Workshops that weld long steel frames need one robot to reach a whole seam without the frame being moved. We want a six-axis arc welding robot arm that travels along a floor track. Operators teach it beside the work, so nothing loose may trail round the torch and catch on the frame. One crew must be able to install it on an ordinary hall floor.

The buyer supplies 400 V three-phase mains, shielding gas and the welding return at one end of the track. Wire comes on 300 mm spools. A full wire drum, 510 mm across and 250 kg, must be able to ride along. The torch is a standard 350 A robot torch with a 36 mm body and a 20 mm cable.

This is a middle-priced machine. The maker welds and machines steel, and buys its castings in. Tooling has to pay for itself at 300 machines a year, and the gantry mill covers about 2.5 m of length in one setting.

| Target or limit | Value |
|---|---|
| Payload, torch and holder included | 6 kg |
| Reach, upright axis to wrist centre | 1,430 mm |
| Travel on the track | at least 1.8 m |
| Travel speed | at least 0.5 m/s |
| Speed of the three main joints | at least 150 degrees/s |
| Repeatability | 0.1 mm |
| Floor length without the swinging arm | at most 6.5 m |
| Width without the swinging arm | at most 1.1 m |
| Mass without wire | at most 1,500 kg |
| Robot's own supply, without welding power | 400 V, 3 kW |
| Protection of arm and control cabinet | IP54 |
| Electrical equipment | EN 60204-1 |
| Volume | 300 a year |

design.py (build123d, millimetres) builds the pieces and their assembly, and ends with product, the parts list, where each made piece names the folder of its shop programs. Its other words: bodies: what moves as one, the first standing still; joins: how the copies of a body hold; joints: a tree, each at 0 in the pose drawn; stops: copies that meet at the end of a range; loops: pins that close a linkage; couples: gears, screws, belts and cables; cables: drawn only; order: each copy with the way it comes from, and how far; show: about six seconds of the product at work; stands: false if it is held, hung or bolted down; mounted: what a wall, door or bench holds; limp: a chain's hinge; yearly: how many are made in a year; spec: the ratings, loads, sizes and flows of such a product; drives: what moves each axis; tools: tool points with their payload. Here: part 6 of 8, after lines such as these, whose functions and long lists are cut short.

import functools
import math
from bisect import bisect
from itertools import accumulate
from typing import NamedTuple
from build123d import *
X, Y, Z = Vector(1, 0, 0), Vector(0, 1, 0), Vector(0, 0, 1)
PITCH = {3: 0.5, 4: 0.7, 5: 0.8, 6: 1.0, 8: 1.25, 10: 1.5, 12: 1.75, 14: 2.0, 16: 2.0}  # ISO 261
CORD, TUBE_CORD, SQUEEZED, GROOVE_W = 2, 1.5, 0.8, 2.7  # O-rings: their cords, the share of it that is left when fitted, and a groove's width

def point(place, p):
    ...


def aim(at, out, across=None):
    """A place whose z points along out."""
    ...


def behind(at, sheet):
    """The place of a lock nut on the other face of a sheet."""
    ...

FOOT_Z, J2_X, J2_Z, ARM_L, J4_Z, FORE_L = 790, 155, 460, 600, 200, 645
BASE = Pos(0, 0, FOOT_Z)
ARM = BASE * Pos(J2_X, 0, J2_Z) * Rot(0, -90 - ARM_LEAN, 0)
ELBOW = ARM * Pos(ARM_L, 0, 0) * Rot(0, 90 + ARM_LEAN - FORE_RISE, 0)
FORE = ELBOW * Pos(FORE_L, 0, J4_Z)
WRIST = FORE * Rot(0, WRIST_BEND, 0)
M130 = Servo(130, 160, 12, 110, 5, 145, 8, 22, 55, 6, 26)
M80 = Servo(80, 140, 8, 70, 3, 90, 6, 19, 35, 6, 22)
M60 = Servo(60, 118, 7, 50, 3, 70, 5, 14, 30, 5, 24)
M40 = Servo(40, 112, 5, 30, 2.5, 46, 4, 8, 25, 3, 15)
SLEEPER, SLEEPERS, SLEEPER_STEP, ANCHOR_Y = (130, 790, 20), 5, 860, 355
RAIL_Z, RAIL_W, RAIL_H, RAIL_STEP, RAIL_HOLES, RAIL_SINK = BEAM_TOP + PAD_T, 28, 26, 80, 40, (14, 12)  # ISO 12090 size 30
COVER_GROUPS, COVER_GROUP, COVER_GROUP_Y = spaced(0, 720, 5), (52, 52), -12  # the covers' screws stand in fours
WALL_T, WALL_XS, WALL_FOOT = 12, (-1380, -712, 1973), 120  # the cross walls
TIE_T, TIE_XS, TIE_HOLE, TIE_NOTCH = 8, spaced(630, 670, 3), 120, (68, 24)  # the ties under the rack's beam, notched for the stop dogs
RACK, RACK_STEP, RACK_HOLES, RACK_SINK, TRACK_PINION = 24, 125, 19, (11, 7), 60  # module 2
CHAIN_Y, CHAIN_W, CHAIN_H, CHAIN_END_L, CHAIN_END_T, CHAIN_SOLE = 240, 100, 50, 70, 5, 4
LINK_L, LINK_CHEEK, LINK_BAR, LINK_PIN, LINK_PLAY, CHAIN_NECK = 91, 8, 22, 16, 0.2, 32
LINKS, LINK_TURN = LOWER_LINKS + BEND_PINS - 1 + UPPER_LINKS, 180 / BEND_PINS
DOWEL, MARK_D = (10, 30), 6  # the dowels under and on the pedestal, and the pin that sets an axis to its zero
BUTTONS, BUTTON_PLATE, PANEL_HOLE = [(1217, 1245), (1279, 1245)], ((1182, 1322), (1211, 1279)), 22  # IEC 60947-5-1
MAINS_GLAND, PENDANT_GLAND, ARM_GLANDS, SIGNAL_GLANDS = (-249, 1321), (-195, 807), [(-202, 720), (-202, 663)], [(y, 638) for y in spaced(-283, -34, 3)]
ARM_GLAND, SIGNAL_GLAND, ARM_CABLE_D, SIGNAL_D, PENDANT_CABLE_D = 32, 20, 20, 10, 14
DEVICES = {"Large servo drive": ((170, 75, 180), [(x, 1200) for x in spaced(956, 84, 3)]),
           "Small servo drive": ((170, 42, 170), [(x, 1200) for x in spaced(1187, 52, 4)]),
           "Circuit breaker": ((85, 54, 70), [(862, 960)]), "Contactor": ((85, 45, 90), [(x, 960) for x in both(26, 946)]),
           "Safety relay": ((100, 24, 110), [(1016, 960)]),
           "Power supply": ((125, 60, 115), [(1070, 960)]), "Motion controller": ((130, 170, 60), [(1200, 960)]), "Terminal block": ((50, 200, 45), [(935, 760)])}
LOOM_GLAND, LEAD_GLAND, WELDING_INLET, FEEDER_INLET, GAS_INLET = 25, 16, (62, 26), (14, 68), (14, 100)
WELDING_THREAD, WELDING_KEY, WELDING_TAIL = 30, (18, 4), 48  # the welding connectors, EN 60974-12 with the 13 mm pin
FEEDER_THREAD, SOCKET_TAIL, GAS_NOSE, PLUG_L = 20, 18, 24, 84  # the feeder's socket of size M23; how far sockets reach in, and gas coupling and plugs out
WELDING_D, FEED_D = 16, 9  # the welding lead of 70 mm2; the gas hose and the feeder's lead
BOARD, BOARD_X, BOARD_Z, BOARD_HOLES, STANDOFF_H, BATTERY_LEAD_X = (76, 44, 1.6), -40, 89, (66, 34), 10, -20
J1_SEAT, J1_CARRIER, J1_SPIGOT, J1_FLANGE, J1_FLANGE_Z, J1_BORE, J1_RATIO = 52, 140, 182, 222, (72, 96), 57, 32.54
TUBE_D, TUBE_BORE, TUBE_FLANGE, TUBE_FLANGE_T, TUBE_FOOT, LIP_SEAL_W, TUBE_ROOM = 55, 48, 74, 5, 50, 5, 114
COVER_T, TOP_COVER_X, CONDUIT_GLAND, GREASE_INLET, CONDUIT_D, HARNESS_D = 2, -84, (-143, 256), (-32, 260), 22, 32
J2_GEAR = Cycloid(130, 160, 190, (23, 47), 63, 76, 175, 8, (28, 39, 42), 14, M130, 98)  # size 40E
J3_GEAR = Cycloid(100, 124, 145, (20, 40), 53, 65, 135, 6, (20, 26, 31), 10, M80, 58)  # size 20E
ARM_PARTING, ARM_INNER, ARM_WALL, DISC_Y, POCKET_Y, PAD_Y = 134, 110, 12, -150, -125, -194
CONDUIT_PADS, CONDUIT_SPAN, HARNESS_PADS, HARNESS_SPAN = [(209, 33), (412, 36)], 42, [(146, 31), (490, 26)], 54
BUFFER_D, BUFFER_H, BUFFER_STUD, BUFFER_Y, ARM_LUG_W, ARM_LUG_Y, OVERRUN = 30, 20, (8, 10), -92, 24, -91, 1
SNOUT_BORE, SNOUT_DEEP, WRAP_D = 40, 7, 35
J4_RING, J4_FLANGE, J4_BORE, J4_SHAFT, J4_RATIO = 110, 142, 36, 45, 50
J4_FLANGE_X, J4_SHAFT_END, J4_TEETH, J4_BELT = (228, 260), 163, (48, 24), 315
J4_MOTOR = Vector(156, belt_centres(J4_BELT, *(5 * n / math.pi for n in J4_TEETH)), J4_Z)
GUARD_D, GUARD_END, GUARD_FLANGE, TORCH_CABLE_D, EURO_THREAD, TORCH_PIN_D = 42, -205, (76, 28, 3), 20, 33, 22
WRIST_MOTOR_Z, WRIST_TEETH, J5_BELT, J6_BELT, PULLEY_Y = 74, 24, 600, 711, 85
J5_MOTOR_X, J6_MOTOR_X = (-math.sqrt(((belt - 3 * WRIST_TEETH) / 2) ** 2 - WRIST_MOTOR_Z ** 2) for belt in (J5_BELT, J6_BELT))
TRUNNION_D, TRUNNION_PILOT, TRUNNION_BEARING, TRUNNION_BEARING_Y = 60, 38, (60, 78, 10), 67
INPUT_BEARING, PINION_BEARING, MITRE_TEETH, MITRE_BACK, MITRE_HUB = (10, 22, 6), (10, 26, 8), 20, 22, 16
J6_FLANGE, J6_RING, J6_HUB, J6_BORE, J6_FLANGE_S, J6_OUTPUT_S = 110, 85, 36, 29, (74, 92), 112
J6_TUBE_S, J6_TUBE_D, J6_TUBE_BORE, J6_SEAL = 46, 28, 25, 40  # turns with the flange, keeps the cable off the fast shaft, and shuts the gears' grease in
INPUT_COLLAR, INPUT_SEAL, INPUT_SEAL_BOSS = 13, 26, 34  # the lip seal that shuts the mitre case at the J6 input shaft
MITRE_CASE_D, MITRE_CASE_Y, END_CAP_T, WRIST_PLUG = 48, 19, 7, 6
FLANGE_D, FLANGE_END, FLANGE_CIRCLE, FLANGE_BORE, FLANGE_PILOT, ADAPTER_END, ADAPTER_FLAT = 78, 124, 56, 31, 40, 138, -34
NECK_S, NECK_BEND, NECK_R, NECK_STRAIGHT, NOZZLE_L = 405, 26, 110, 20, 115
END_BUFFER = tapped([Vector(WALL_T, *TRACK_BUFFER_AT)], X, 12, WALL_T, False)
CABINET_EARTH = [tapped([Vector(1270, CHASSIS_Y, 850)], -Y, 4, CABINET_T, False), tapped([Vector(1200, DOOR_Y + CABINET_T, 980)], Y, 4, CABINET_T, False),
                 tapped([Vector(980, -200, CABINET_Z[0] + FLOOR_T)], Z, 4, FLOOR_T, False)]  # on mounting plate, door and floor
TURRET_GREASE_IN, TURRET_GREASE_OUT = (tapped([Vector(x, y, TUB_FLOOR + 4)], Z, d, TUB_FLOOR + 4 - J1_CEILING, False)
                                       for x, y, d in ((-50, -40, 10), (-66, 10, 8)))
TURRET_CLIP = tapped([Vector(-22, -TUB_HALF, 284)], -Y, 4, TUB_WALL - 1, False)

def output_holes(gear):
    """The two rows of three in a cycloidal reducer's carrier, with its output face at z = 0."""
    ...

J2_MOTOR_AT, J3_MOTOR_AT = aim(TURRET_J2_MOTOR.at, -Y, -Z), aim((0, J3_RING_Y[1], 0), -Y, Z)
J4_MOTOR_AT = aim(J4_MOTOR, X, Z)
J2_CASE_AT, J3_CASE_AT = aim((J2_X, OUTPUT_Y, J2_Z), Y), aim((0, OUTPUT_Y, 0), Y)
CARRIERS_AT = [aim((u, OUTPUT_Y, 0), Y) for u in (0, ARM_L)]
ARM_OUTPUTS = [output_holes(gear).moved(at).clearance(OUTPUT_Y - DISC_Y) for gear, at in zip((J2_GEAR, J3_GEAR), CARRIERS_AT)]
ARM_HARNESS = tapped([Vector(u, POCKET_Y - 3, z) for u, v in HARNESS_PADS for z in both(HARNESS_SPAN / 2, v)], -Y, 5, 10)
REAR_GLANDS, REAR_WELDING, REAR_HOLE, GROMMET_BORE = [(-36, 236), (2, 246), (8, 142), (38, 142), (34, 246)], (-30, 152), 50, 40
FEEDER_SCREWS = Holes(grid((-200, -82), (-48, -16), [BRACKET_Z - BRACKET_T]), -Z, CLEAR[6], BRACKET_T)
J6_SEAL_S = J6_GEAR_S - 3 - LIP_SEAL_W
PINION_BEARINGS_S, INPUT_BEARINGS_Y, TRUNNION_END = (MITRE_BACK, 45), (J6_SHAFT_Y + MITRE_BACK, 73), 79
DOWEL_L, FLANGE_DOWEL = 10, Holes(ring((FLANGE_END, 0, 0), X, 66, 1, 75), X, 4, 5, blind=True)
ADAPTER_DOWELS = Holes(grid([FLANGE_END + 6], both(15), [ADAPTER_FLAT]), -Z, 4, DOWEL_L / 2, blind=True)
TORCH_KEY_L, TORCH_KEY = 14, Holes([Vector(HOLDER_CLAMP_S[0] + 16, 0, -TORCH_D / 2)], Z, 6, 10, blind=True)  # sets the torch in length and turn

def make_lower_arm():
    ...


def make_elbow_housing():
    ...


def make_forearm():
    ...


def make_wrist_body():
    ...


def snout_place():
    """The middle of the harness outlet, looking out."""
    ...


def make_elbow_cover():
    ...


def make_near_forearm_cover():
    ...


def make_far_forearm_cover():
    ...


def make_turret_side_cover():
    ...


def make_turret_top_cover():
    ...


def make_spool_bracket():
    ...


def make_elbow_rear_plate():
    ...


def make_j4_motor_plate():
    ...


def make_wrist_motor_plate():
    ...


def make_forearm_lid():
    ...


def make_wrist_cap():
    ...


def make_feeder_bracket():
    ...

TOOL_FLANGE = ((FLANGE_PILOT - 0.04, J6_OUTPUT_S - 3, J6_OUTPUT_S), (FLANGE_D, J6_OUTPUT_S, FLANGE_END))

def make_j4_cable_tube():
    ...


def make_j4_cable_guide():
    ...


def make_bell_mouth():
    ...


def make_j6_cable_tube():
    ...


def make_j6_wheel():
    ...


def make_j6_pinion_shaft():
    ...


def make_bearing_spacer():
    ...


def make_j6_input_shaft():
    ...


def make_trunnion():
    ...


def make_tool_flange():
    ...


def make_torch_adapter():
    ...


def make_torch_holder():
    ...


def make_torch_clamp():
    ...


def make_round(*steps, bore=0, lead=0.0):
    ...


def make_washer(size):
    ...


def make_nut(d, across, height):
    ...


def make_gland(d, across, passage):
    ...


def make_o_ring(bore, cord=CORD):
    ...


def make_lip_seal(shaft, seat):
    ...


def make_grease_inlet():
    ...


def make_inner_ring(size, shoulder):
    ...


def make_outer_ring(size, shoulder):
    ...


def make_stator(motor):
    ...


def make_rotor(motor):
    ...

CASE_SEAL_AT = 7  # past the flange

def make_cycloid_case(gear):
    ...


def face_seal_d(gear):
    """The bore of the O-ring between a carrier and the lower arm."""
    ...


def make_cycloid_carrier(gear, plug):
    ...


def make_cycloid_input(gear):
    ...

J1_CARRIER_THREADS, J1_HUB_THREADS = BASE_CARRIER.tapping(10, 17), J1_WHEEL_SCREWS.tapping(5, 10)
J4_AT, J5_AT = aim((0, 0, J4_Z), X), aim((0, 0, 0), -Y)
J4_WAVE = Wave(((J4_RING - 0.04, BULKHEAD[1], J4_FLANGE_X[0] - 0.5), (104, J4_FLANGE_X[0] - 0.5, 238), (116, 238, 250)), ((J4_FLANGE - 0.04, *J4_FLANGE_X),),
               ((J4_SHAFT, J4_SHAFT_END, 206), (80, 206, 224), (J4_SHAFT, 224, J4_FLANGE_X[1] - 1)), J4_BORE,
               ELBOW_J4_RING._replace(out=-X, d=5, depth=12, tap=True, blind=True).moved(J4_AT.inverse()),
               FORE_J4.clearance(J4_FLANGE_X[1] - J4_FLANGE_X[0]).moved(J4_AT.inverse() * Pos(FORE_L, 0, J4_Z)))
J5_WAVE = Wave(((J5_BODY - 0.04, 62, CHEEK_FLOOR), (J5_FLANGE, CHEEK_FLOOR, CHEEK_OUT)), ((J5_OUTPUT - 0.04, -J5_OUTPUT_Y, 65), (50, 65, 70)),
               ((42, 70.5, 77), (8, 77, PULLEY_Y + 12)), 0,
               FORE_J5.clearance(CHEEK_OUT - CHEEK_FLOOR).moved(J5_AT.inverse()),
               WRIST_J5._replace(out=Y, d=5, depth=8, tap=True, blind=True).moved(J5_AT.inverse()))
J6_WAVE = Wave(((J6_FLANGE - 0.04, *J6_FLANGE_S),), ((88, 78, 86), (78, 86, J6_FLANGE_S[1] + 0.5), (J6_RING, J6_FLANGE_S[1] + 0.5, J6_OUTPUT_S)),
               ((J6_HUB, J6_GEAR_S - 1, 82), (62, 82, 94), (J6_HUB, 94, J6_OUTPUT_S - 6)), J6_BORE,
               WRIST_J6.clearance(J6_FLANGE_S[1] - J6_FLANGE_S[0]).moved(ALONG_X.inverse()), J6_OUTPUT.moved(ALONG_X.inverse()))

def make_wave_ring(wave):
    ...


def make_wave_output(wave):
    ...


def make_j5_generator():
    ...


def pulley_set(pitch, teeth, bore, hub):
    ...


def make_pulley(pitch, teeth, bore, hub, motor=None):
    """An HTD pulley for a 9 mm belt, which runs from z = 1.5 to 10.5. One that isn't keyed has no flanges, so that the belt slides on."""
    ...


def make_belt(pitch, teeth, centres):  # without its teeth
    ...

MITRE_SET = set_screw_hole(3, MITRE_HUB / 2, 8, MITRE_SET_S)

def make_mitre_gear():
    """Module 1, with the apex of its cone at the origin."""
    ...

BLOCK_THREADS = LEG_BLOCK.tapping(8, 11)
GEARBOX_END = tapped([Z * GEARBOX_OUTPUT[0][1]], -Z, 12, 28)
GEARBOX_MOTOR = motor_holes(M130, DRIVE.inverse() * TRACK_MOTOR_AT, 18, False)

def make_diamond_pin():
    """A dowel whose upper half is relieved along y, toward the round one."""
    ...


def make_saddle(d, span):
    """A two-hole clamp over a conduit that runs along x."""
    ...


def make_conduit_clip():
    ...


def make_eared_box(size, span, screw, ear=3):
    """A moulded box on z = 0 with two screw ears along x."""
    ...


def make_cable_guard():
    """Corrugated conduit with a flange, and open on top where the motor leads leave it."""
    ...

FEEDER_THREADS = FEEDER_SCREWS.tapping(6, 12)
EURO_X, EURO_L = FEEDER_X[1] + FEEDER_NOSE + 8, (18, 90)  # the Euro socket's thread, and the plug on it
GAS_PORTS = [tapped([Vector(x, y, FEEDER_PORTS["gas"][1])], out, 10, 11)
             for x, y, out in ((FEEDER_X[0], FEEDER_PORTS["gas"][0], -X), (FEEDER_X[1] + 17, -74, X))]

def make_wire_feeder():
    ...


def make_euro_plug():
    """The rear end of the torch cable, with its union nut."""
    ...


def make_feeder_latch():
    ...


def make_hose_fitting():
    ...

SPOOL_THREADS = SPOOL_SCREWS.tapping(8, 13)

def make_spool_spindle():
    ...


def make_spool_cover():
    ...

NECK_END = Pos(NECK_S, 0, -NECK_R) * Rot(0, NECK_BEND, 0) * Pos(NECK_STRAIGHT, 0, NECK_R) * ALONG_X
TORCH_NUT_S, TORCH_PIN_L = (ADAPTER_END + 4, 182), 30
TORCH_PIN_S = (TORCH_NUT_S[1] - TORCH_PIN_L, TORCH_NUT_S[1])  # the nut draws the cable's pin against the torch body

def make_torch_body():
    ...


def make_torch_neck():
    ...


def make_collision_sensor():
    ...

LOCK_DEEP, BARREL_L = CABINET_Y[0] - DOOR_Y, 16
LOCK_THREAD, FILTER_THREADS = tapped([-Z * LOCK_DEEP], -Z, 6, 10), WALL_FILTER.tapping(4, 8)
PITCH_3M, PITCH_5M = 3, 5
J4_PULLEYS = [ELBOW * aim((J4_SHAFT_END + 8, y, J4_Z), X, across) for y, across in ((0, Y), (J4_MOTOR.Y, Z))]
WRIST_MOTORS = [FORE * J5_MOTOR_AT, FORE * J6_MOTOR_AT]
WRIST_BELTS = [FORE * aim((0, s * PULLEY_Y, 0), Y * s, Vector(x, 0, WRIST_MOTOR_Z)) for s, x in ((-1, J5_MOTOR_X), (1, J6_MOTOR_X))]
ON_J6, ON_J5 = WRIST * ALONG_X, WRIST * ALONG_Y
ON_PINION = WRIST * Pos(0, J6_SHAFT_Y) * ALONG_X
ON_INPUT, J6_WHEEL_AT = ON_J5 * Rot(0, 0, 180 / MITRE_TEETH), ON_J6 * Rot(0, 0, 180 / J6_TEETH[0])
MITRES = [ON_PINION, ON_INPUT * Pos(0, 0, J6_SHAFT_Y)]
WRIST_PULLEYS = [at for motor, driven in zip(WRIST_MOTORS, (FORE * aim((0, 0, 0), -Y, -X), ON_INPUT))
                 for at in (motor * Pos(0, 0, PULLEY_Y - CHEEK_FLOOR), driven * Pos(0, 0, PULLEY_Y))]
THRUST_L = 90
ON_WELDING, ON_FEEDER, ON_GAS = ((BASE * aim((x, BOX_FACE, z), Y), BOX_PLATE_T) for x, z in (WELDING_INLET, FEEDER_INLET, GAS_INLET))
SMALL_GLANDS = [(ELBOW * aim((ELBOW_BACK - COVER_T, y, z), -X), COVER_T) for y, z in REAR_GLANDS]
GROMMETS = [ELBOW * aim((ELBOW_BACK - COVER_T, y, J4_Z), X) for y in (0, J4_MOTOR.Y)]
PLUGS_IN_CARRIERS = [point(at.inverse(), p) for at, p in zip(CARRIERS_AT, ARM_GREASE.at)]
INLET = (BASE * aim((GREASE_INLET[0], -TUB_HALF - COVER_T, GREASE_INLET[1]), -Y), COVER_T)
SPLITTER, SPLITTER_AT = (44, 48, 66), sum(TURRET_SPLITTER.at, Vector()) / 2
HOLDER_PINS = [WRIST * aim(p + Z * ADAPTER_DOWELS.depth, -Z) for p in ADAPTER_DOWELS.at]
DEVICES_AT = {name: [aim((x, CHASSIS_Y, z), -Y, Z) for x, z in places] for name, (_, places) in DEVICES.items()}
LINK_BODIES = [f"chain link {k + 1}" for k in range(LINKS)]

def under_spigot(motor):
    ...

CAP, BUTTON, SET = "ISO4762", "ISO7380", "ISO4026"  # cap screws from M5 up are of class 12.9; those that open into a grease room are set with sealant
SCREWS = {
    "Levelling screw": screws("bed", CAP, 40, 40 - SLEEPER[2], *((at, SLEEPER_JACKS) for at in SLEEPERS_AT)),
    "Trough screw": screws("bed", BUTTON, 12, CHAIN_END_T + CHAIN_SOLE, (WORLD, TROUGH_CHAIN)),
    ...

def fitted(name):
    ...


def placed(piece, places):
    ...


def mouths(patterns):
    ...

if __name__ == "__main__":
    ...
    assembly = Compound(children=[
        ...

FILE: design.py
        mouths([(BASE, TURRET_GREASE_IN)])[0] * make_hose_fitting(),  # Grease fitting-1
        BASE * Pos(SPLITTER_AT) * make_eared_box(SPLITTER, 60, 5),  # Harness splitter-1
        BASE * make_turret_side_cover(),  # Turret side cover-1
        BASE * make_turret_top_cover(),  # Turret top cover-1
        INLET[0] * make_grease_inlet(),  # Grease inlet-1
        behind(*INLET) * make_nut(10, 16, 5),  # Grease inlet nut-1
        BASE * aim(TURRET_CLIP.at[0] - Y * COVER_T, -Y) * make_conduit_clip(),  # Conduit clip-1
        BASE * make_spool_bracket(),  # Spool bracket-1
        BASE * make_spool_spindle(),  # Spool spindle-1
        BASE * make_spool_cover(),  # Spool cover-1
        BASE * J2_CASE_AT * make_cycloid_case(J2_GEAR),  # J2 reducer case-1
        BASE * J2_CASE_AT * Pos(0, 0, J2_GEAR.flange_at[1] + CASE_SEAL_AT) * make_o_ring(J2_GEAR.spigot - 2 * CORD),  # J2 case seal-1
        ARM * CARRIERS_AT[0] * make_cycloid_carrier(J2_GEAR, PLUGS_IN_CARRIERS[0]),  # J2 reducer carrier-1
        ARM * CARRIERS_AT[0] * Pos(0, 0, SQUEEZED * CORD / 2) * make_o_ring(face_seal_d(J2_GEAR)),  # J2 face seal-1
        *placed(make_washer(J2_GEAR.row_screw), mouths([(ARM, ARM_OUTPUTS[0])])),  # J2 output washer
        BASE * aim(J2_CASE_AT.position, Y, -Z) * make_cycloid_input(J2_GEAR),  # J2 input gear-1
        ARM * make_lower_arm(),  # Lower arm-1
        *placed(make_saddle(CONDUIT_D, CONDUIT_SPAN), [ARM * aim((u, PAD_Y, v), -Y) for u, v in CONDUIT_PADS]),  # Conduit clamp
        *placed(make_saddle(HARNESS_D, HARNESS_SPAN), [ARM * aim((u, ARM_HARNESS.at[0].Y, v), -Y) for u, v in HARNESS_PADS]),  # Harness clamp
        ELBOW * J3_CASE_AT * make_cycloid_case(J3_GEAR),  # J3 reducer case-1
        ELBOW * J3_CASE_AT * Pos(0, 0, J3_GEAR.flange_at[1] + CASE_SEAL_AT) * make_o_ring(J3_GEAR.spigot - 2 * CORD),  # J3 case seal-1
        ARM * CARRIERS_AT[1] * make_cycloid_carrier(J3_GEAR, PLUGS_IN_CARRIERS[1]),  # J3 reducer carrier-1
        ARM * CARRIERS_AT[1] * Pos(0, 0, SQUEEZED * CORD / 2) * make_o_ring(face_seal_d(J3_GEAR)),  # J3 face seal-1
        *placed(make_washer(J3_GEAR.row_screw), mouths([(ARM, ARM_OUTPUTS[1])])),  # J3 output washer
        ELBOW * aim(J3_CASE_AT.position, Y, Z) * make_cycloid_input(J3_GEAR),  # J3 input gear-1
        ELBOW * J3_MOTOR_AT * make_stator(M80),  # J3 motor-1
        ELBOW * J3_MOTOR_AT * make_rotor(M80),  # J3 rotor-1
        ELBOW * J3_MOTOR_AT * under_spigot(M80) * make_o_ring(M80.pilot - 2 * CORD),  # J3 motor seal-1
        ELBOW * make_elbow_housing(),  # Elbow housing-1
        ELBOW * make_elbow_cover(),  # Elbow cover-1
        ELBOW * snout_place() * make_round((SNOUT_BORE + 1, -SNOUT_DEEP - 3, 0), (SNOUT_BORE + 6, 0, 8), bore=WRAP_D, lead=1),  # Harness bush-1
        ELBOW * make_elbow_rear_plate(),  # Elbow rear plate-1
        *placed(make_gland(LEAD_GLAND, 20, FEED_D), [at for at, _ in SMALL_GLANDS]),  # Lead gland
        *placed(make_nut(LEAD_GLAND, 20, 4), [behind(*gland) for gland in (*SMALL_GLANDS, ON_GAS)]),  # Lead gland nut
        *placed(make_round((REAR_HOLE + 5, -2, 0), (REAR_HOLE, 0, COVER_T), (REAR_HOLE + 2, COVER_T, COVER_T + 2), bore=GROMMET_BORE), GROMMETS),  # Grommet
        ELBOW * J4_AT * make_wave_ring(J4_WAVE),  # J4 reducer ring-1
        ELBOW * J4_AT * make_wave_output(J4_WAVE),  # J4 reducer output-1
        ELBOW * J4_AT * make_round(*J4_WAVE.generator, bore=J4_BORE),  # J4 wave generator-1
        ELBOW * J4_AT * make_j4_cable_tube(),  # J4 cable tube-1
        ELBOW * J4_AT * make_j4_cable_guide(),  # J4 cable guide-1
        ELBOW * make_j4_motor_plate(),  # J4 motor plate-1
        ELBOW * J4_MOTOR_AT * make_stator(M60),  # J4 motor-1
        ELBOW * J4_MOTOR_AT * make_rotor(M60),  # J4 rotor-1
        J4_PULLEYS[0] * make_pulley(PITCH_5M, J4_TEETH[0], J4_SHAFT, 8),  # J4 pulley-1
        J4_PULLEYS[1] * make_pulley(PITCH_5M, J4_TEETH[1], M60.shaft, 8, M60),  # J4 motor pulley-1
        J4_PULLEYS[0] * make_belt(PITCH_5M, J4_TEETH, J4_MOTOR.Y),  # J4 belt-1
        ELBOW * make_feeder_bracket(),  # Feeder bracket-1
        *placed(make_washer(6), mouths([(ELBOW, FEEDER_SCREWS)])),  # Feeder washer
        ELBOW * make_wire_feeder(),  # Wire feeder-1
        ELBOW * make_feeder_latch(),  # Feeder latch-1
        ELBOW * aim((EURO_X, 0, J4_Z), X) * make_euro_plug(),  # Torch cable plug-1
        *placed(make_hose_fitting(), mouths([(ELBOW, port) for port in GAS_PORTS])),  # Gas fitting
        FORE * make_forearm(),  # Forearm-1
        FORE * make_near_forearm_cover(),  # Near forearm cover-1
        FORE * make_far_forearm_cover(),  # Far forearm cover-1
        FORE * make_forearm_lid(),  # Forearm lid-1
        FORE * make_cable_guard(),  # Cable guard-1
        *placed(make_wrist_motor_plate(), WRIST_MOTORS),  # Wrist motor plate
        *placed(make_stator(M40), WRIST_MOTORS),  # Wrist motor
        *placed(make_rotor(M40), WRIST_MOTORS),  # Wrist rotor
        *placed(make_pulley(PITCH_3M, WRIST_TEETH, M40.shaft, 0, M40), WRIST_PULLEYS),  # Wrist pulley
        WRIST_BELTS[0] * make_belt(PITCH_3M, (WRIST_TEETH, WRIST_TEETH), math.hypot(J5_MOTOR_X, WRIST_MOTOR_Z)),  # J5 belt-1
        WRIST_BELTS[1] * make_belt(PITCH_3M, (WRIST_TEETH, WRIST_TEETH), math.hypot(J6_MOTOR_X, WRIST_MOTOR_Z)),  # J6 belt-1
        FORE * J5_AT * make_wave_ring(J5_WAVE),  # J5 reducer ring-1
        WRIST * J5_AT * make_wave_output(J5_WAVE),  # J5 reducer output-1
        FORE * J5_AT * make_j5_generator(),  # J5 wave generator-1
        WRIST * make_wrist_body(),  # Wrist body-1
        ON_J5 * make_round((TRUNNION_PILOT + 0.2, MITRE_CASE_Y, MITRE_CASE_Y + END_CAP_T), lead=0.5),  # Mitre case cap-1
        ON_J6 * Pos(0, 0, J6_SEAL_S) * make_lip_seal(J6_TUBE_D, J6_SEAL),  # J6 lip seal-1
        ON_J6 * make_bell_mouth(),  # Bell mouth-1
        ON_J5 * make_trunnion(),  # Trunnion-1
        ON_J5 * Pos(0, 0, TRUNNION_END) * make_lip_seal(INPUT_COLLAR, INPUT_SEAL),  # Input lip seal-1
        ON_J5 * Pos(0, 0, TRUNNION_BEARING_Y) * make_inner_ring(TRUNNION_BEARING, 66),  # Trunnion bearing inner-1
        ON_J5 * Pos(0, 0, TRUNNION_BEARING_Y) * make_outer_ring(TRUNNION_BEARING, 66),  # Trunnion bearing outer-1
        ON_INPUT * make_j6_input_shaft(),  # J6 input shaft-1
        *placed(make_inner_ring(INPUT_BEARING, 13.8), [ON_J5 * Pos(0, 0, y) for y in INPUT_BEARINGS_Y]),  # Input bearing inner
        *placed(make_outer_ring(INPUT_BEARING, 13.8), [ON_J5 * Pos(0, 0, y) for y in INPUT_BEARINGS_Y]),  # Input bearing outer
        *placed(make_mitre_gear(), MITRES),  # Mitre gear
        ON_PINION * make_j6_pinion_shaft(),  # J6 pinion shaft-1
        *placed(make_inner_ring(PINION_BEARING, 15.1), [ON_PINION * Pos(0, 0, s) for s in PINION_BEARINGS_S]),  # Pinion bearing inner
        *placed(make_outer_ring(PINION_BEARING, 15.1), [ON_PINION * Pos(0, 0, s) for s in PINION_BEARINGS_S]),  # Pinion bearing outer
        ON_PINION * make_bearing_spacer(),  # Bearing spacer-1
        J6_WHEEL_AT * make_j6_wheel(),  # J6 wheel-1
        ON_J6 * make_wave_ring(J6_WAVE),  # J6 reducer ring-1
        ON_J6 * make_wave_output(J6_WAVE),  # J6 reducer output-1
        ON_J6 * make_round(*J6_WAVE.generator, bore=J6_BORE),  # J6 wave generator-1
        WRIST * make_wrist_cap(),  # Wrist cap-1
        ON_J6 * make_tool_flange(),  # Tool flange-1
        ON_J6 * make_j6_cable_tube(),  # J6 cable tube-1
        ON_J6 * Pos(0, 0, TOOL_FLANGE[0][1] - SQUEEZED * TUBE_CORD / 2) * make_o_ring(FLANGE_PILOT - 2 * TUBE_CORD, TUBE_CORD),  # Flange seal-1
        WRIST * aim(FLANGE_DOWEL.at[0] - X * FLANGE_DOWEL.depth, X) * make_round((FLANGE_DOWEL.d, 0, DOWEL_L), lead=0.4),  # Flange dowel-1
        ON_J6 * make_torch_adapter(),  # Torch adapter-1
        WRIST * make_torch_holder(),  # Torch holder-1

        HOLDER_PINS[0] * make_round((ADAPTER_DOWELS.d, 0, DOWEL_L), lead=0.4),  # Holder dowel-1
        HOLDER_PINS[1] * make_diamond_pin(),  # Holder diamond pin-1
        WRIST * aim(TORCH_KEY.at[0] - Z * TORCH_KEY.depth, Z) * make_round((TORCH_KEY.d, 0, TORCH_KEY_L), lead=0.6),  # Torch dowel-1
        WRIST * make_torch_clamp(),  # Torch clamp-1
        ON_J6 * make_round((42, TORCH_NUT_S[0], 152), (45, 152, TORCH_NUT_S[1]), bore=TORCH_PIN_D, lead=1),  # Torch cable nut-1
        ON_J6 * make_round((TORCH_PIN_D, *TORCH_PIN_S), bore=5, lead=1),  # Torch cable pin-1
        WRIST * make_torch_body(),  # Torch body-1
        ON_J6 * make_collision_sensor(),  # Collision sensor-1
        ON_J6 * make_round((46, 325, 333), (40, 333, 337), (44, 337, 345), (36, 345, 355), lead=1.5),  # Sensor boot-1
        WRIST * make_torch_neck(),  # Torch neck-1
        WRIST * NECK_END * make_round((22, 0, 9), lead=1),  # Nozzle insulator-1
        WRIST * NECK_END * make_round((18, 9, 40), (24, 40, NOZZLE_L - 12), (20, NOZZLE_L - 12, NOZZLE_L + 6), bore=((6, 9, 46), (15, 46, NOZZLE_L + 6)), lead=1),  # Gas nozzle-1
        WRIST * NECK_END * make_round((6, 9, 46), (8, 46, NOZZLE_L + 4), bore=1.3),  # Contact tip-1
        *fitted("Rail screw"),  # Rail screw
        *fitted("Rack screw"),  # Rack screw
        *fitted("Bed cover screw"),  # Bed cover screw
        *fitted("Bearer screw"),  # Bearer screw
        *fitted("Bed plate screw"),  # Bed plate screw
        *fitted("Bed earth screw"),  # Bed earth screw
        *fitted("Deck earth screw"),  # Deck earth screw
        *fitted("Deck spare screw"),  # Deck spare screw
        *fitted("Block screw"),  # Block screw
        *fitted("Leg foot screw"),  # Leg foot screw
        *fitted("Leg cover screw"),  # Leg cover screw
        *fitted("Leg screw"),  # Leg screw
        *fitted("Gearbox screw"),  # Gearbox screw
        *fitted("Track motor screw"),  # Track motor screw
        *fitted("Pinion screw with thread lock"),  # Pinion screw with thread lock
        *fitted("Deck screw"),  # Deck screw
        *fitted("Thrust screw"),  # Thrust screw
        *fitted("Pedestal screw"),  # Pedestal screw
        *fitted("Box screw"),  # Box screw
        *fitted("Duct screw"),  # Duct screw
        *fitted("Bracket screw"),  # Bracket screw
        *fitted("Lubricator screw"),  # Lubricator screw
        *fitted("Skid screw"),  # Skid screw
        *fitted("Cabinet screw"),  # Cabinet screw
        *fitted("Transformer screw"),  # Transformer screw
        *fitted("Wall screw"),  # Wall screw
        *fitted("Device screw"),  # Device screw
        *fitted("Fan screw"),  # Fan screw
        *fitted("Door screw"),  # Door screw
        *fitted("Hinge screw"),  # Hinge screw
        *fitted("Cam screw"),  # Cam screw
        *fitted("Cabinet earth screw"),  # Cabinet earth screw
        *fitted("Foot screw"),  # Foot screw
        *fitted("J1 carrier screw"),  # J1 carrier screw
        *fitted("Levelling screw"),  # Levelling screw
        *fitted("Trough screw"),  # Trough screw
        *fitted("Gearbox plate screw"),  # Gearbox plate screw
        *fitted("Jack screw"),  # Jack screw
        *fitted("Spare screw"),  # Spare screw
        *fitted("Tow screw"),  # Tow screw
        *fitted("Chain screw"),  # Chain screw
        *fitted("Power socket screw"),  # Power socket screw
        *fitted("Connector plate screw"),  # Connector plate screw
        *fitted("Earth screw"),  # Earth screw
        *fitted("Socket screw"),  # Socket screw
        *fitted("Battery screw"),  # Battery screw
        *fitted("Board screw"),  # Board screw
        *fitted("J1 wheel screw with thread lock"),  # J1 wheel screw with thread lock
        *fitted("J1 pinion set screw with thread lock"),  # J1 pinion set screw with thread lock
        *fitted("J1 case screw"),  # J1 case screw
        *fitted("Cable tube screw"),  # Cable tube screw
        *fitted("J1 motor screw"),  # J1 motor screw
        *fitted("J1 drain plug"),  # J1 drain plug
        *fitted("J2 case screw"),  # J2 case screw
        *fitted("J2 motor screw"),  # J2 motor screw
        *fitted("J2 vent plug"),  # J2 vent plug
        *fitted("Splitter screw"),  # Splitter screw
        *fitted("Side cover screw"),  # Side cover screw
        *fitted("Clip screw"),  # Clip screw
        *fitted("Top cover screw"),  # Top cover screw
        *fitted("Spool bracket screw"),  # Spool bracket screw
        *fitted("Spindle screw"),  # Spindle screw
        *fitted("J2 output screw"),  # J2 output screw
        *fitted("J3 output screw"),  # J3 output screw
        *fitted("Grease plug"),  # Grease plug
        *fitted("Conduit clamp screw"),  # Conduit clamp screw
        *fitted("Harness clamp screw"),  # Harness clamp screw
        *fitted("J3 case screw"),  # J3 case screw
        *fitted("J3 motor screw"),  # J3 motor screw
        *fitted("J3 vent plug"),  # J3 vent plug
        *fitted("J4 ring screw"),  # J4 ring screw
        *fitted("J4 motor screw"),  # J4 motor screw
        *fitted("J4 plate screw"),  # J4 plate screw
        *fitted("Rear plate screw"),  # Rear plate screw
        *fitted("Elbow cover screw"),  # Elbow cover screw
        *fitted("Feeder bracket screw"),  # Feeder bracket screw
        *fitted("Feeder screw"),  # Feeder screw
        *fitted("J4 pulley set screw with thread lock"),  # J4 pulley set screw with thread lock
        *fitted("J4 motor set screw with thread lock"),  # J4 motor set screw with thread lock
        *fitted("J4 output screw"),  # J4 output screw
        *fitted("Guard screw"),  # Guard screw
        *fitted("Wrist motor screw"),  # Wrist motor screw
        *fitted("Wrist plate screw"),  # Wrist plate screw
        *fitted("J5 flange screw"),  # J5 flange screw
        *fitted("Forearm cover screw"),  # Forearm cover screw
        *fitted("Lid screw"),  # Lid screw
        *fitted("J5 output screw"),  # J5 output screw
        *fitted("Wrist grease plug"),  # Wrist grease plug
        *fitted("Trunnion screw"),  # Trunnion screw
        *fitted("J6 flange screw"),  # J6 flange screw
        *fitted("Wrist cap screw"),  # Wrist cap screw
        *fitted("Pinion mitre set screw with thread lock"),  # Pinion mitre set screw with thread lock
        *fitted("Input mitre set screw with thread lock"),  # Input mitre set screw with thread lock
        *fitted("J6 wheel set screw with thread lock"),  # J6 wheel set screw with thread lock
        *fitted("Tool flange screw"),  # Tool flange screw
        *fitted("Adapter screw"),  # Adapter screw
        *fitted("Holder screw"),  # Holder screw
        *fitted("Torch clamp screw"),  # Torch clamp screw
        *fitted("J5 rotor set screw with thread lock"),  # J5 rotor set screw with thread lock
        *fitted("J5 generator set screw with thread lock"),  # J5 generator set screw with thread lock
        *fitted("J6 rotor set screw with thread lock"),  # J6 rotor set screw with thread lock
        *fitted("J6 input set screw with thread lock"),  # J6 input set screw with thread lock
    ])


# ---- The product

WHITE, BLACK, BLUE, GREY, STEEL = "#e2e5ee paint", "black paint", "#1746a8 paint", "#b4b6bb paint", "steel"
S235, A356, AL, SHEET_AL, GEAR_STEEL = "mild steel S235", "aluminium A356", "aluminium 6061-T6", "aluminium 5052-H32", "case-hardening steel 16MnCr5"
S355, POM = "structural steel S355", "acetal (POM)"
MADE = {
    (S235, BLUE): "Bed cover",
    (S235, "#a9abb3 paint"): "Cabinet shell, Cabinet roof, Cabinet floor, Cabinet frame, Cabinet door",
    (S235, "#6f7073 paint"): "Cabinet skid",
    (S235, GREY): "Sleeper, Side beam, Rack beam, Rail pad, Rack pad, Bed end, Cross wall, Cross tie, Bed plate, Bed apron, Cover bearer, Chain trough, Trough stand",
    (S235, WHITE): "Carriage leg, Leg foot, Leg cover, Carriage plate, Stop dog, Drum deck, Supply deck, Drum deck rib, Deck rib, Thrust lug, Drum hoop, "
                   "Drum upright, Cable duct, Lubricator bracket, "
                   "Pedestal foot, Pedestal column, Pedestal top, Foot gusset, Top gusset, Jack block, Tow foot, Tow strut, Tow plate",
    (S235, BLACK): "Connector plate, Turret side cover, Turret top cover, Spool bracket, Elbow rear plate, Feeder bracket, Gland plate, Pendant gland plate, "
                   "Button plate, Pendant hook",
    (S235, "zinc steel"): "Mounting plate, J4 motor plate, Wrist motor plate, Gearbox plate",
    (S355, "blackened steel"): "Stop pin",
    ("cast iron", WHITE): "Base",
    (A356, WHITE): "Turret, Lower arm, Elbow housing, Forearm, Wrist body, Elbow cover, Near forearm cover, Far forearm cover",  # heat treated to T6 by the foundry
    ("PA12", "white plastic"): "J4 cable guide",
    (POM, "black plastic"): "Bell mouth",
    (SHEET_AL, WHITE): "Forearm lid",
    (SHEET_AL, BLACK): "Wrist cap",
    (AL, "aluminium"): "Torch adapter, Torch holder, Torch clamp, J4 cable tube, Trunnion",
    (GEAR_STEEL, STEEL): "J1 wheel, J1 pinion, J6 wheel, J6 pinion shaft",
    ("alloy steel 42CrMo4", STEEL): "Cable tube, J6 cable tube, J6 input shaft, Tool flange",
    ("free-cutting steel 11SMnPb30", STEEL): "Bearing spacer",
    ("FR4", "green"): "Battery board",
}


def threads(*patterns):
    return [{"male": False, "d": h.d, "pitch": PITCH[h.d], "from": list(p), "to": list(p - h.out * h.depth)} for h in patterns if h.tap for p in h.at]


def own_thread(male, d, length, pitch=1.5, at=Location()):
    return [{"male": male, "d": d, "pitch": pitch, "from": list(at.position), "to": list(point(at, Z * length))}]


def unit(name, *parts):
    """The pieces of one bought unit, each as (piece, finish, grams, its tapped holes)."""
    return {piece: {"bought": name, "finish": finish, "grams": grams, **({"threads": threads(*holes)} if threads(*holes) else {})}
            for piece, finish, grams, *holes in parts}


def servo(watts, torque, frame, brake):
    return f"AC servo motor {watts} W 220 V, {torque} N m, {frame} mm flange, IP65, with 24 V brake {brake} N m and 17-bit absolute encoder"


BOUGHT = {
    **unit(f"profile rail size 30, {RAIL_STEP * RAIL_HOLES} long, with block", ("Rail", STEEL, 14300), ("Rail block", STEEL, 880, BLOCK_THREADS)),
    **unit(f"rack set module 2, hardened, {RACK_STEP * RACK_HOLES} long, with pinion of 30 teeth", ("Rack", "blackened steel", 9700),
           ("Track pinion", "blackened steel", 380)),
    **unit("planetary gearbox size 120, ratio 15", ("Track gearbox", "aluminium", 7000, GEARBOX_MOTOR), ("Gearbox output", STEEL, 2400, GEARBOX_END),
           ("Gearbox input", STEEL, 600)),
    **unit(servo(1800, 5.7, 130, 12), ("Large motor", BLACK, 6700), ("Large rotor", STEEL, 1900)),
    **unit(servo(750, 2.4, 80, 3.2), ("J3 motor", BLACK, 2400), ("J3 rotor", STEEL, 600)),
    **unit(servo(400, 1.27, 60, 1.5), ("J4 motor", BLACK, 1250), ("J4 rotor", STEEL, 350)),
    **unit(servo(150, 0.48, 40, 0.48), ("Wrist motor", BLACK, 650), ("Wrist rotor", STEEL, 150)),
    **unit("hollow cycloidal reducer RV-50C, ratio 32.54, sealed, with main bearings", ("J1 reducer case", "blackened steel", 6400),
           ("J1 reducer carrier", STEEL, 7400, J1_CARRIER_THREADS), ("J1 centre gear", STEEL, 800, J1_HUB_THREADS)),
    **unit("cycloidal reducer RV-40E, ratio 121, sealed, with main bearings", ("J2 reducer case", "blackened steel", 3600),
           ("J2 reducer carrier", STEEL, 5300, output_holes(J2_GEAR)), ("J2 input gear", STEEL, 300)),
    **unit("cycloidal reducer RV-20E, ratio 105, sealed, with main bearings", ("J3 reducer case", "blackened steel", 1900),
           ("J3 reducer carrier", STEEL, 2800, output_holes(J3_GEAR)), ("J3 input gear", STEEL, 250)),
    **unit("hollow strain wave reducer SHG-32-50-2UH, sealed, with crossed roller bearing", ("J4 reducer ring", STEEL, 1150, J4_WAVE.fixed_holes),
           ("J4 reducer output", STEEL, 1400), ("J4 wave generator", STEEL, 600)),
    **unit("strain wave reducer CSF-17-100-2UJ, sealed, with crossed roller bearing", ("J5 reducer ring", STEEL, 380),
           ("J5 reducer output", STEEL, 200, J5_WAVE.output_holes), ("J5 wave generator", STEEL, 100)),
    # The J6 unit runs in the grease of the wrist's gears; its flange and the trunnion are set with liquid gasket
    **unit("hollow strain wave reducer SHF-25-30-2UH, without input seals, with sealed crossed roller bearing", ("J6 reducer ring", STEEL, 620),
           ("J6 reducer output", STEEL, 560, J6_WAVE.output_holes), ("J6 wave generator", STEEL, 260)),
    **unit("ball bearing 6812-2RS", ("Trunnion bearing inner", STEEL, 45), ("Trunnion bearing outer", STEEL, 60)),
    **unit("ball bearing 6813", ("J1 bearing inner", STEEL, 55), ("J1 bearing outer", STEEL, 75)),
    **unit("timing pulley HTD 5M, 48 teeth, without flanges, bore 45", ("J4 pulley", "aluminium", 130, pulley_set(PITCH_5M, J4_TEETH[0], J4_SHAFT, 8))),
    **unit("timing pulley HTD 5M, 24 teeth, bore 14", ("J4 motor pulley", "aluminium", 42, pulley_set(PITCH_5M, J4_TEETH[1], M60.shaft, 8))),
    **unit("timing pulley HTD 3M, 24 teeth, bore 8", ("Wrist pulley", "aluminium", 11, pulley_set(PITCH_3M, WRIST_TEETH, M40.shaft, 0))),
    **unit(f"toothed belt HTD {J4_BELT}-5M-9", ("J4 belt", "black rubber", 11)),
    **unit(f"toothed belt HTD {J5_BELT}-3M-9", ("J5 belt", "black rubber", 13)),
    **unit(f"toothed belt HTD {J6_BELT}-3M-9", ("J6 belt", "black rubber", 16)),
    **unit("mitre gear module 1, 20 teeth, hardened steel", ("Mitre gear", "blackened steel", 16, MITRE_SET)),
    **unit("polyurethane rubber bush 16 x 24 x 16, 90 Shore A", ("Stop sleeve", "#d8d4c4 plastic", 5)),
    **unit("rotary shaft lip seal 28 x 40 x 5, FKM rubber", ("J6 lip seal", "black rubber", 5)),
    **unit(f"rotary shaft lip seal {INPUT_COLLAR} x {INPUT_SEAL} x {LIP_SEAL_W}, FKM rubber", ("Input lip seal", "black rubber", 3)),
    **unit("bore end cap 38 x 7, NBR rubber on steel", ("Mitre case cap", "black rubber", 10)),
    **unit(f"energy chain {CHAIN_H} x {CHAIN_W}, pitch {LINK_L}, {LINKS} links, with end brackets and strain relief", ("Chain link", "black plastic", 120),
           ("Chain end", "black plastic", 170), ("Fixed chain end", "black plastic", 170)),
    **unit("terminal box 400 V 63 A, IP65, with earth bar and seven cable glands", ("Mains box", "grey plastic", 620)),
    **unit("rectangular socket size 16B with insert Han 40 EEE, keyed, 40 poles 16 A 500 V and earth", ("Power socket", "aluminium", 260),
           ("Power plug", "aluminium", 300)),
    **unit("rotary shaft lip seal G 55 x 63 x 5, NBR rubber", ("J1 lip seal", "black rubber", 9)),
    **unit("serrated lock washer DIN 6798 M6", ("Earth lock washer", "zinc steel", 0.4)),
    **unit("serrated lock washer DIN 6798 M12", ("Tow lock washer", "zinc steel", 2)),  # bites through the paint, and so earths the tow bracket
    **unit("crimp ring terminal M6, 4 mm2", ("Earth lug", "copper", 3)),
    **unit("crimp ring terminal M6, 10 mm2", ("Bonding lug", "copper", 3)),
    **unit("wire feeder 24 V 60 W, four rolls, with encoder and gas valve", ("Wire feeder", "#2a2b2e paint", 6000, FEEDER_THREADS, *GAS_PORTS),
           ("Feeder latch", "#b5281e plastic", 60)),
    **unit("robot MIG torch 350 A, air cooled, with collision sensor", ("Torch cable nut", "black plastic", 150), ("Torch body", "#5a4526 plastic", 330),
           ("Collision sensor", "aluminium", 420),
           ("Sensor boot", "black plastic", 50), ("Torch neck", "black plastic", 320), ("Nozzle insulator", "#a3281c plastic", 10),
           ("Gas nozzle", "chrome", 130), ("Contact tip", "copper", 35)),
    **unit("spool holder for 300 mm wire spools, with clear cover and liner socket", ("Spool spindle", "black plastic", 650, SPOOL_THREADS),
           ("Spool cover", "clear", 900)),
    **unit("oil lubricator 2 l, 220 V 25 W, with timer", ("Lubricator", "#8d97aa paint", 2200), ("Oil tank", "#6b5030 plastic", 350),
           ("Filler cap", "#f0a010 plastic", 15)),
    **unit("oil distributor, 7 outlets", ("Oil distributor", "brass", 170)),
    **unit("junction box IP65 with plugs for a servo axis and a guard circuit", ("Junction box", "grey plastic", 220)),
    **unit("circular socket MS3102 28-21, keyed, 37 poles 13 A", ("Socket", "aluminium", 110), ("Signal plug", "aluminium", 140)),
    **unit("battery pack ER14505 3.6 V 4.8 Ah with plug", ("Encoder battery", "#20307a plastic", 50)),
    **unit("harness splitter block IP65 with keyed plugs", ("Harness splitter", "grey plastic", 160)),
    **unit("harness strain relief bush 40 x 35, rubber", ("Harness bush", "black rubber", 45)),
    **unit("rubber grommet 50 x 40", ("Grommet", "black rubber", 6)),
    **unit("slit rubber grommet 48, for five leads", ("Tube grommet", "black rubber", 20)),
    **unit("corrugated conduit NW36 with flange", ("Cable guard", "black plastic", 55)),
    **unit("saddle clamp 22 mm", ("Conduit clamp", "stainless steel", 15)),
    **unit("saddle clamp 32 mm", ("Harness clamp", "zinc steel", 20)),
    **unit("P-clip 22 mm", ("Conduit clip", "stainless steel", 14)),
    **unit("inverter MIG welding supply 350 A, 400 V 14 kVA, with breaker, fan and robot interface", ("Welding supply", "#202123 paint", 46000),
           ("Welding supply cap", "#b8392e plastic", 900), ("Welding supply eye", "zinc steel", 100)),
    **unit("teach pendant 24 V 10 W, with 8 inch touch screen, key switch, enabling switch and two-channel stop button", ("Teach pendant", "#3d4e5a plastic", 950),
           ("Pendant screen", "#34373a plastic", 220), ("Pendant keypad", "#9a9fa3 plastic", 40), ("Pendant stop collar", "#d9c21c plastic", 2),
           ("Pendant stop button", "#c8303a plastic", 20), ("Pendant key", "chrome", 25)),
    **unit("AC servo drive 220 V 2 kW, 30 A peak, EtherCAT, with brake output and braking resistor", ("Large servo drive", "black plastic", 1900)),
    **unit("AC servo drive 220 V 750 W, 17 A peak, EtherCAT, with brake output and braking resistor", ("Small servo drive", "black plastic", 1000)),
    **unit("circuit breaker 400 V D8, three poles", ("Circuit breaker", "white plastic", 360)),
    **unit("contactor 25 A, three poles, 24 V coil, with mirror contact", ("Contactor", "grey plastic", 480)),
    **unit("safety relay 24 V, two channels", ("Safety relay", "#d9c21c plastic", 200)),
    **unit("power supply 220 V to 24 V 10 A", ("Power supply", "aluminium", 900)),
    **unit("robot motion controller 24 V 25 W, EtherCAT, with inputs, outputs and welding interface", ("Motion controller", "aluminium", 1300)),
    **unit("terminal block 500 V 32 A, 80 ways in two tiers, with earth terminals", ("Terminal block", "grey plastic", 600)),
    **unit("three-phase autotransformer 400 V to 220 V, 4 kVA", ("Transformer", "blackened steel", 21000)),
    **unit("mains filter 400 V 16 A, three phases", ("Mains filter", "zinc steel", 550, FILTER_THREADS)),
    **unit("filter fan 24 V 10 W 120 m3/h, IP54", ("Air filter", "grey plastic", 110), ("Cabinet fan", "black plastic", 220)),
    **unit("louvred air outlet 130 x 130 with mat, IP54", ("Air outlet", "grey plastic", 110)),
    **unit("rotary operator for a load break switch, red on yellow, for a 22 mm hole", ("Isolator plate", "#c9b21c plastic", 40),
           ("Isolator handle", "#9c2f2c plastic", 30)),
    **unit("quarter-turn cabinet lock with triangular insert", ("Door lock", "chrome", 60, LOCK_THREAD)),
    **unit("cam for a quarter-turn lock", ("Lock cam", "zinc steel", 30)),
    **unit("cabinet hinge 40 x 60, screw-on", ("Door hinge", "chrome", 70)),
    **unit("door gasket 12 x 28, self-adhesive EPDM foam", ("Door gasket", "black foam", 90)),
    **unit("yellow collar 64 for a stop button", ("Stop collar", "#d9c21c plastic", 5)),
    **unit("crimp ring terminal M4, 4 mm2", ("Cabinet earth lug", "copper", 2)),
    **{piece: {"bought": name, "finish": finish, "grams": grams, "threads": own_thread(length < 0, d, length)} for piece, name, finish, grams, d, length in (
        ("Isolator", "load break switch 400 V 32 A, three poles, door mounted", "black plastic", 150, PANEL_HOLE, BARREL_L),
        ("Start button", "push button head 22 mm, green", "#14623c plastic", 20, PANEL_HOLE, -BARREL_L),
        ("Stop button", "emergency stop head 22 mm, latching", "#c8403a plastic", 40, PANEL_HOLE, -BARREL_L),
        ("Contact block", "contact block 24 V 6 A, two poles, for a 22 mm head", "black plastic", 35, PANEL_HOLE, BARREL_L),
        ("Door lock nut", "lock nut M22 x 1.5", "zinc steel", 10, PANEL_HOLE, 5),
        ("Eye bolt", "eye bolt DIN 580 M10", "zinc steel", 110, 10, -17),
        ("Cabinet gland", "cable gland M25 x 1.5, clamping 11 to 17", "white plastic", 16, LOOM_GLAND, -9),
        ("Cabinet gland nut", "gland lock nut M25 x 1.5", "white plastic", 4, LOOM_GLAND, 5),
        ("Arm cable gland", "cable gland M32 x 1.5, clamping 15 to 21", "white plastic", 30, ARM_GLAND, -9),
        ("Arm cable gland nut", "gland lock nut M32 x 1.5", "white plastic", 6, ARM_GLAND, 6),
        ("Signal gland", "cable gland M20 x 1.5, clamping 6 to 12", "white plastic", 10, SIGNAL_GLAND, -9),
        ("Signal gland nut", "gland lock nut M20 x 1.5", "white plastic", 3, SIGNAL_GLAND, 5))},
    "Eye bolt nut": {"bought": "ISO4032 M10", "finish": "zinc steel"},
    "Conduit gland": {"bought": "conduit gland M25 x 1.5", "finish": "white plastic", "grams": 16, "threads": own_thread(True, LOOM_GLAND, -9)},
    "Conduit gland nut": {"bought": "gland lock nut M25 x 1.5", "finish": "white plastic", "grams": 3, "threads": own_thread(False, LOOM_GLAND, 5)},
    "Welding gland": {"bought": "cable gland M25 x 1.5, clamping 13 to 18", "finish": "black plastic", "grams": 16, "threads": own_thread(True, LOOM_GLAND, -9)},
    "Welding connector": {"bought": "insulated welding panel plug EN 60974-12, 400 A, with screw terminal for 70 mm2", "finish": "black plastic", "grams": 190,
                          "threads": own_thread(True, WELDING_THREAD, -15)},
    "Welding connector nut": {"bought": "lock nut M30 x 1.5", "finish": "black plastic", "grams": 4, "threads": own_thread(False, WELDING_THREAD, 6)},
    "Feeder socket": {"bought": "circular socket M23, keyed, 16 poles 8 A, with M20 x 1.5 thread", "finish": "chrome", "grams": 45,
                      "threads": own_thread(True, FEEDER_THREAD, -10)},
    "Feeder socket nut": {"bought": "gland lock nut M20 x 1.5", "finish": "chrome", "grams": 6, "threads": own_thread(False, FEEDER_THREAD, 4)},
    "Gas coupling": {"bought": "bulkhead hose coupling M16 x 1.5", "finish": "brass", "grams": 55, "threads": own_thread(True, LEAD_GLAND, -9)},
    "Lead gland": {"bought": "cable gland M16 x 1.5, clamping 4.5 to 10", "finish": "chrome", "grams": 20, "threads": own_thread(True, LEAD_GLAND, -9)},
    "Lead gland nut": {"bought": "gland lock nut M16 x 1.5", "finish": "chrome", "grams": 5, "threads": own_thread(False, LEAD_GLAND, 4)},
    "Grease inlet": {"bought": "bulkhead grease fitting M10", "finish": "zinc steel", "grams": 14, "threads": own_thread(True, 10, -9)},
    **dict.fromkeys(("Gas fitting", "Grease fitting"),
                    {"bought": "hose fitting M10 with union nut", "finish": "brass", "grams": 25, "threads": own_thread(True, 10, -8)}),
    "Track buffer": {"bought": "cellular polyurethane rubber buffer 80 x 120 with M12 stud", "finish": "#d8d4c4 plastic", "grams": 420,
                     "threads": own_thread(True, END_BUFFER.d, -WALL_T, PITCH[END_BUFFER.d])},
    "Buffer": {"bought": f"solid polyurethane rubber buffer {BUFFER_D} x {BUFFER_H}, 90 Shore A, with M8 stud", "finish": "black rubber", "grams": 28,
               "threads": own_thread(True, BUFFER_STUD[0], -BUFFER_STUD[1], PITCH[BUFFER_STUD[0]])},
    "Torch cable plug": {"bought": "Euro plug of the torch cable, with union nut", "finish": "black plastic", "grams": 190,
                         "threads": own_thread(False, EURO_THREAD, EURO_L[0], 2)},
    "Torch cable pin": {"bought": "slim front connector of the torch cable", "finish": "brass", "grams": 80,
                        "threads": own_thread(True, TORCH_PIN_D, TORCH_PIN_S[1] - TORCH_PIN_S[0], at=Pos(0, 0, TORCH_PIN_S[0]))},
    **{f"{name} face seal": {"bought": f"ORING {face_seal_d(gear)}x{CORD}"} for name, gear in (("J2", J2_GEAR), ("J3", J3_GEAR))},
    **{f"{name} output washer": {"bought": f"ISO7089 M{gear.row_screw}", "finish": WHITE} for name, gear in (("J2", J2_GEAR), ("J3", J3_GEAR))},
    **{f"{name} seal": {"bought": f"ORING {d - 2 * CORD}x{CORD}"}
       for name, d in (("Large motor", M130.pilot), ("J3 motor", M80.pilot), ("J1 case", J1_SPIGOT), ("J2 case", J2_GEAR.spigot), ("J3 case", J3_GEAR.spigot))},
    "Cable tube seal": {"bought": f"ORING {TUBE_D}x{TUBE_CORD}"},
    "Grease inlet nut": {"bought": "ISO4035 M10"},
    "Foot washer": {"bought": "ISO7089 M16", "finish": "blackened steel"},
    "Pinion washer": {"bought": "large washer ISO 7093 M12", "finish": "zinc steel", "grams": 22},
    "Flange dowel": {"bought": f"ISO2338 {FLANGE_DOWEL.d}x{DOWEL_L}"},
    "Holder dowel": {"bought": f"ISO2338 {ADAPTER_DOWELS.d}x{DOWEL_L}"},
    "Holder diamond pin": {"bought": f"diamond locating pin {ADAPTER_DOWELS.d} x {DOWEL_L}", "finish": STEEL, "grams": 0.8},
    "Torch dowel": {"bought": f"ISO2338 {TORCH_KEY.d}x{TORCH_KEY_L}"},
    "Dowel": {"bought": f"ISO2338 {DOWEL[0]}x{DOWEL[1]}"},
    "Flange seal": {"bought": f"ORING {FLANGE_PILOT - 2 * TUBE_CORD:g}x{TUBE_CORD}"},
    "Gearbox plate washer": {"bought": "ISO7089 M12", "finish": "blackened steel"},
    "Feeder washer": {"bought": "ISO7089 M6", "finish": "blackened steel"},
    "Trough earth nut": {"bought": "ISO4032 M6", "finish": "zinc steel"},
    "Thrust nut": {"bought": "ISO4032 M16", "finish": "blackened steel"},
    "Jack nut": {"bought": "ISO4035 M8", "finish": "blackened steel"},
    "Standoff": {"bought": f"STANDOFF M3x{STANDOFF_H}"},
    **{f"{name} bearing {part}": {"bought": f"BEARING {size}"} for name, size in (("Input", 6900), ("Pinion", 6000)) for part in ("inner", "outer")},
    **{name: {"bought": f"{standard} M{size}x{length}",
              "finish": WHITE if "output screw" in name and body == "lower arm" else "blackened steel" if standard == CAP and size > 4 else "stainless steel"}
       for name, (body, standard, size, length, _) in SCREWS.items()},
}
BOUGHT["Thrust screw"] = {"bought": f"socket head screw M16 x {THRUST_L}, threaded to the head", "finish": "blackened steel", "grams": 165,
                          "threads": own_thread(True, 16, -THRUST_L, PITCH[16])}
BOUGHT["Wire feeder"]["threads"] += own_thread(True, EURO_THREAD, EURO_L[0], 2, aim((EURO_X, 0, J4_Z), X))
BOUGHT["Door lock"]["threads"] += own_thread(True, PANEL_HOLE, -BARREL_L)
BOUGHT["Isolator plate"]["threads"] = own_thread(True, PANEL_HOLE, -BARREL_L)
BOUGHT |= unit(BOUGHT["Welding connector"]["bought"], ("Welding plug", "black plastic", 150)) | unit(BOUGHT["Feeder socket"]["bought"], ("Feeder plug", "chrome", 90))
BOUGHT["Torch cable nut"]["threads"] = own_thread(False, TORCH_PIN_D, TORCH_NUT_S[1] - TORCH_NUT_S[0], at=Pos(0, 0, TORCH_NUT_S[0]))
COUNTS = {"Sleeper": SLEEPERS, "Cover bearer": 2 * len(COVER_GROUPS), "Cross wall": len(WALL_XS), "Cross tie": len(TIE_XS), "Lead gland": len(REAR_GLANDS),
          **dict.fromkeys(("Rail block", "Carriage leg", "Leg foot", "Leg cover", "J2 output washer", "J3 output washer", "Bonding lug"), 6),
          "Chain link": LINKS, "Signal gland": len(SIGNAL_GLANDS), "Signal gland nut": len(SIGNAL_GLANDS), **{name: len(at) for name, at in DEVICES_AT.items()},
          **dict.fromkeys(("Cabinet skid", "Door hinge", "Door lock", "Door lock nut", "Lock cam", "Eye bolt", "Eye bolt nut", "Contact block", "Cabinet gland",
                           "Cabinet gland nut", "Arm cable gland", "Arm cable gland nut"), 2), "Cabinet earth lug": len(CABINET_EARTH),
          **{name: len(entry[4]) for name, entry in SCREWS.items()},
          **dict.fromkeys(("Side beam", "Bed end", "Bed cover", "Rail", "Track buffer", "Stop dog", "Drum hoop", "Conduit clamp", "Harness clamp",
                           "Gas fitting", "Grommet", "Tow strut", "Wrist motor plate", "Wrist motor", "Bed apron", "Tow lock washer",
                           "Trough stand", "Drum deck rib", "Deck rib",
                           "Input bearing inner", "Input bearing outer", "Pinion bearing inner", "Pinion bearing outer"), 2),
          **dict.fromkeys(("Thrust lug", "Drum upright", "Foot gusset", "Top gusset", "Foot washer", "Standoff", "Thrust nut",
                           "Gearbox plate washer", "Rail pad", "Feeder washer"), 4)}


def copies(text):
    """Copies from a list of names; a name without a number stands for all its copies."""
    names = text.split(", ")
    return [copy for name in names for copy in ([name] if name[0] == "@" or "-" in name else [f"{name}-{k + 1}" for k in range(COUNTS.get(name, 1))])]


def some(name, first, last):
    return ", ".join(f"{name}-{k}" for k in range(first, last + 1))


REAR_LEAD_NUTS = some("Lead gland nut", 1, len(REAR_GLANDS))
PENDANT_PARTS = "Teach pendant, Pendant screen, Pendant keypad, Pendant stop collar, Pendant stop button, Pendant key"
WELDER_PARTS, DEVICE_NAMES = "Welding supply, Welding supply cap, Welding supply eye", ", ".join(DEVICES)
CABINET_PARTS = ("Cabinet skid, Cabinet shell, Cabinet floor, Cabinet roof, Cabinet frame, Cabinet door, Door gasket, Door hinge, Door lock, Door lock nut, Lock cam, "
                 "Eye bolt, Eye bolt nut, Isolator plate, Isolator handle, Isolator, Button plate, Start button, Stop collar, Stop button, Contact block, Gland plate, "
                 "Pendant gland plate, Cabinet gland, Cabinet gland nut, Arm cable gland, Arm cable gland nut, Signal gland, Signal gland nut, Mounting plate, "
                 f"Transformer, Mains filter, Air filter, Air outlet, Cabinet fan, Cabinet earth lug, Pendant hook, {DEVICE_NAMES}")
BODIES = {
    "bed": "Sleeper, Side beam, Rack beam, Bed end, Cross wall, Cross tie, Bed plate, Bed apron, Cover bearer, Bed cover, Rail pad, Rack pad, Rail, Rack, "
           f"Track buffer, Chain trough, Trough stand, Fixed chain end, {some('Bonding lug', 4, 6)}, {some('Earth lock washer', 5, 7)}, Trough earth nut",
    "carriage": "Rail block, Carriage leg, Leg foot, Leg cover, Carriage plate, Stop dog, Track gearbox, Large motor-1, Drum deck, Supply deck, Drum deck rib, "
                "Deck rib, Thrust lug, Drum hoop, Drum upright, Cable duct, Oil distributor, "
                "Junction box, Lubricator bracket, Lubricator, Oil tank, Filler cap, Pedestal foot, Pedestal column, Pedestal top, Foot gusset, Top gusset, Base, "
                "Foot washer, Connector plate, Socket, "
                "Welding connector, Welding connector nut, Standoff, Battery board, Encoder battery, Earth lug, J1 reducer carrier, Stop pin, Stop sleeve, Power socket, "
                "Feeder socket, Feeder socket nut, Gas coupling, Lead gland nut-6, Jack block, Jack nut, Gearbox plate, Gearbox plate washer, Thrust nut, "
                "Tow foot, Tow strut, Tow plate, Chain end-1, "
                f"{CABINET_PARTS}, {PENDANT_PARTS}, {WELDER_PARTS}, Power plug, Signal plug, Welding plug, Feeder plug, "
                f"Mains box, Tow lock washer, {some('Bonding lug', 1, 3)}, {some('Earth lock washer', 1, 4)}, {some('Dowel', 1, 4)}",
    **dict(zip(LINK_BODIES, copies("Chain link"))),
    "track pinion": "Gearbox output, Track pinion, Pinion washer",
    "track rotor": "Gearbox input, Large rotor-1",
    "turret": "Turret, J1 reducer case, Cable tube, Tube grommet, Large motor-2, Large motor-3, Harness splitter, Turret side cover, Turret top cover, "
              "Grease inlet, Grease inlet nut, Conduit gland, "
              "Conduit gland nut-1, Conduit clip, Spool bracket, Spool spindle, Spool cover, J2 reducer case, Buffer-1, Buffer-2, J1 bearing outer, "
              "J1 case seal, J2 case seal, Large motor seal-1, Large motor seal-2, Cable tube seal, Grease fitting",
    "J1 wheel": "J1 centre gear, J1 wheel, J1 lip seal, J1 bearing inner",
    "J1 rotor": "Large rotor-2, J1 pinion",
    "J2 rotor": "Large rotor-3, J2 input gear",
    "lower arm": "Lower arm, J2 reducer carrier, J3 reducer carrier, Conduit clamp, Harness clamp, J2 face seal, J3 face seal, J2 output washer, J3 output washer",
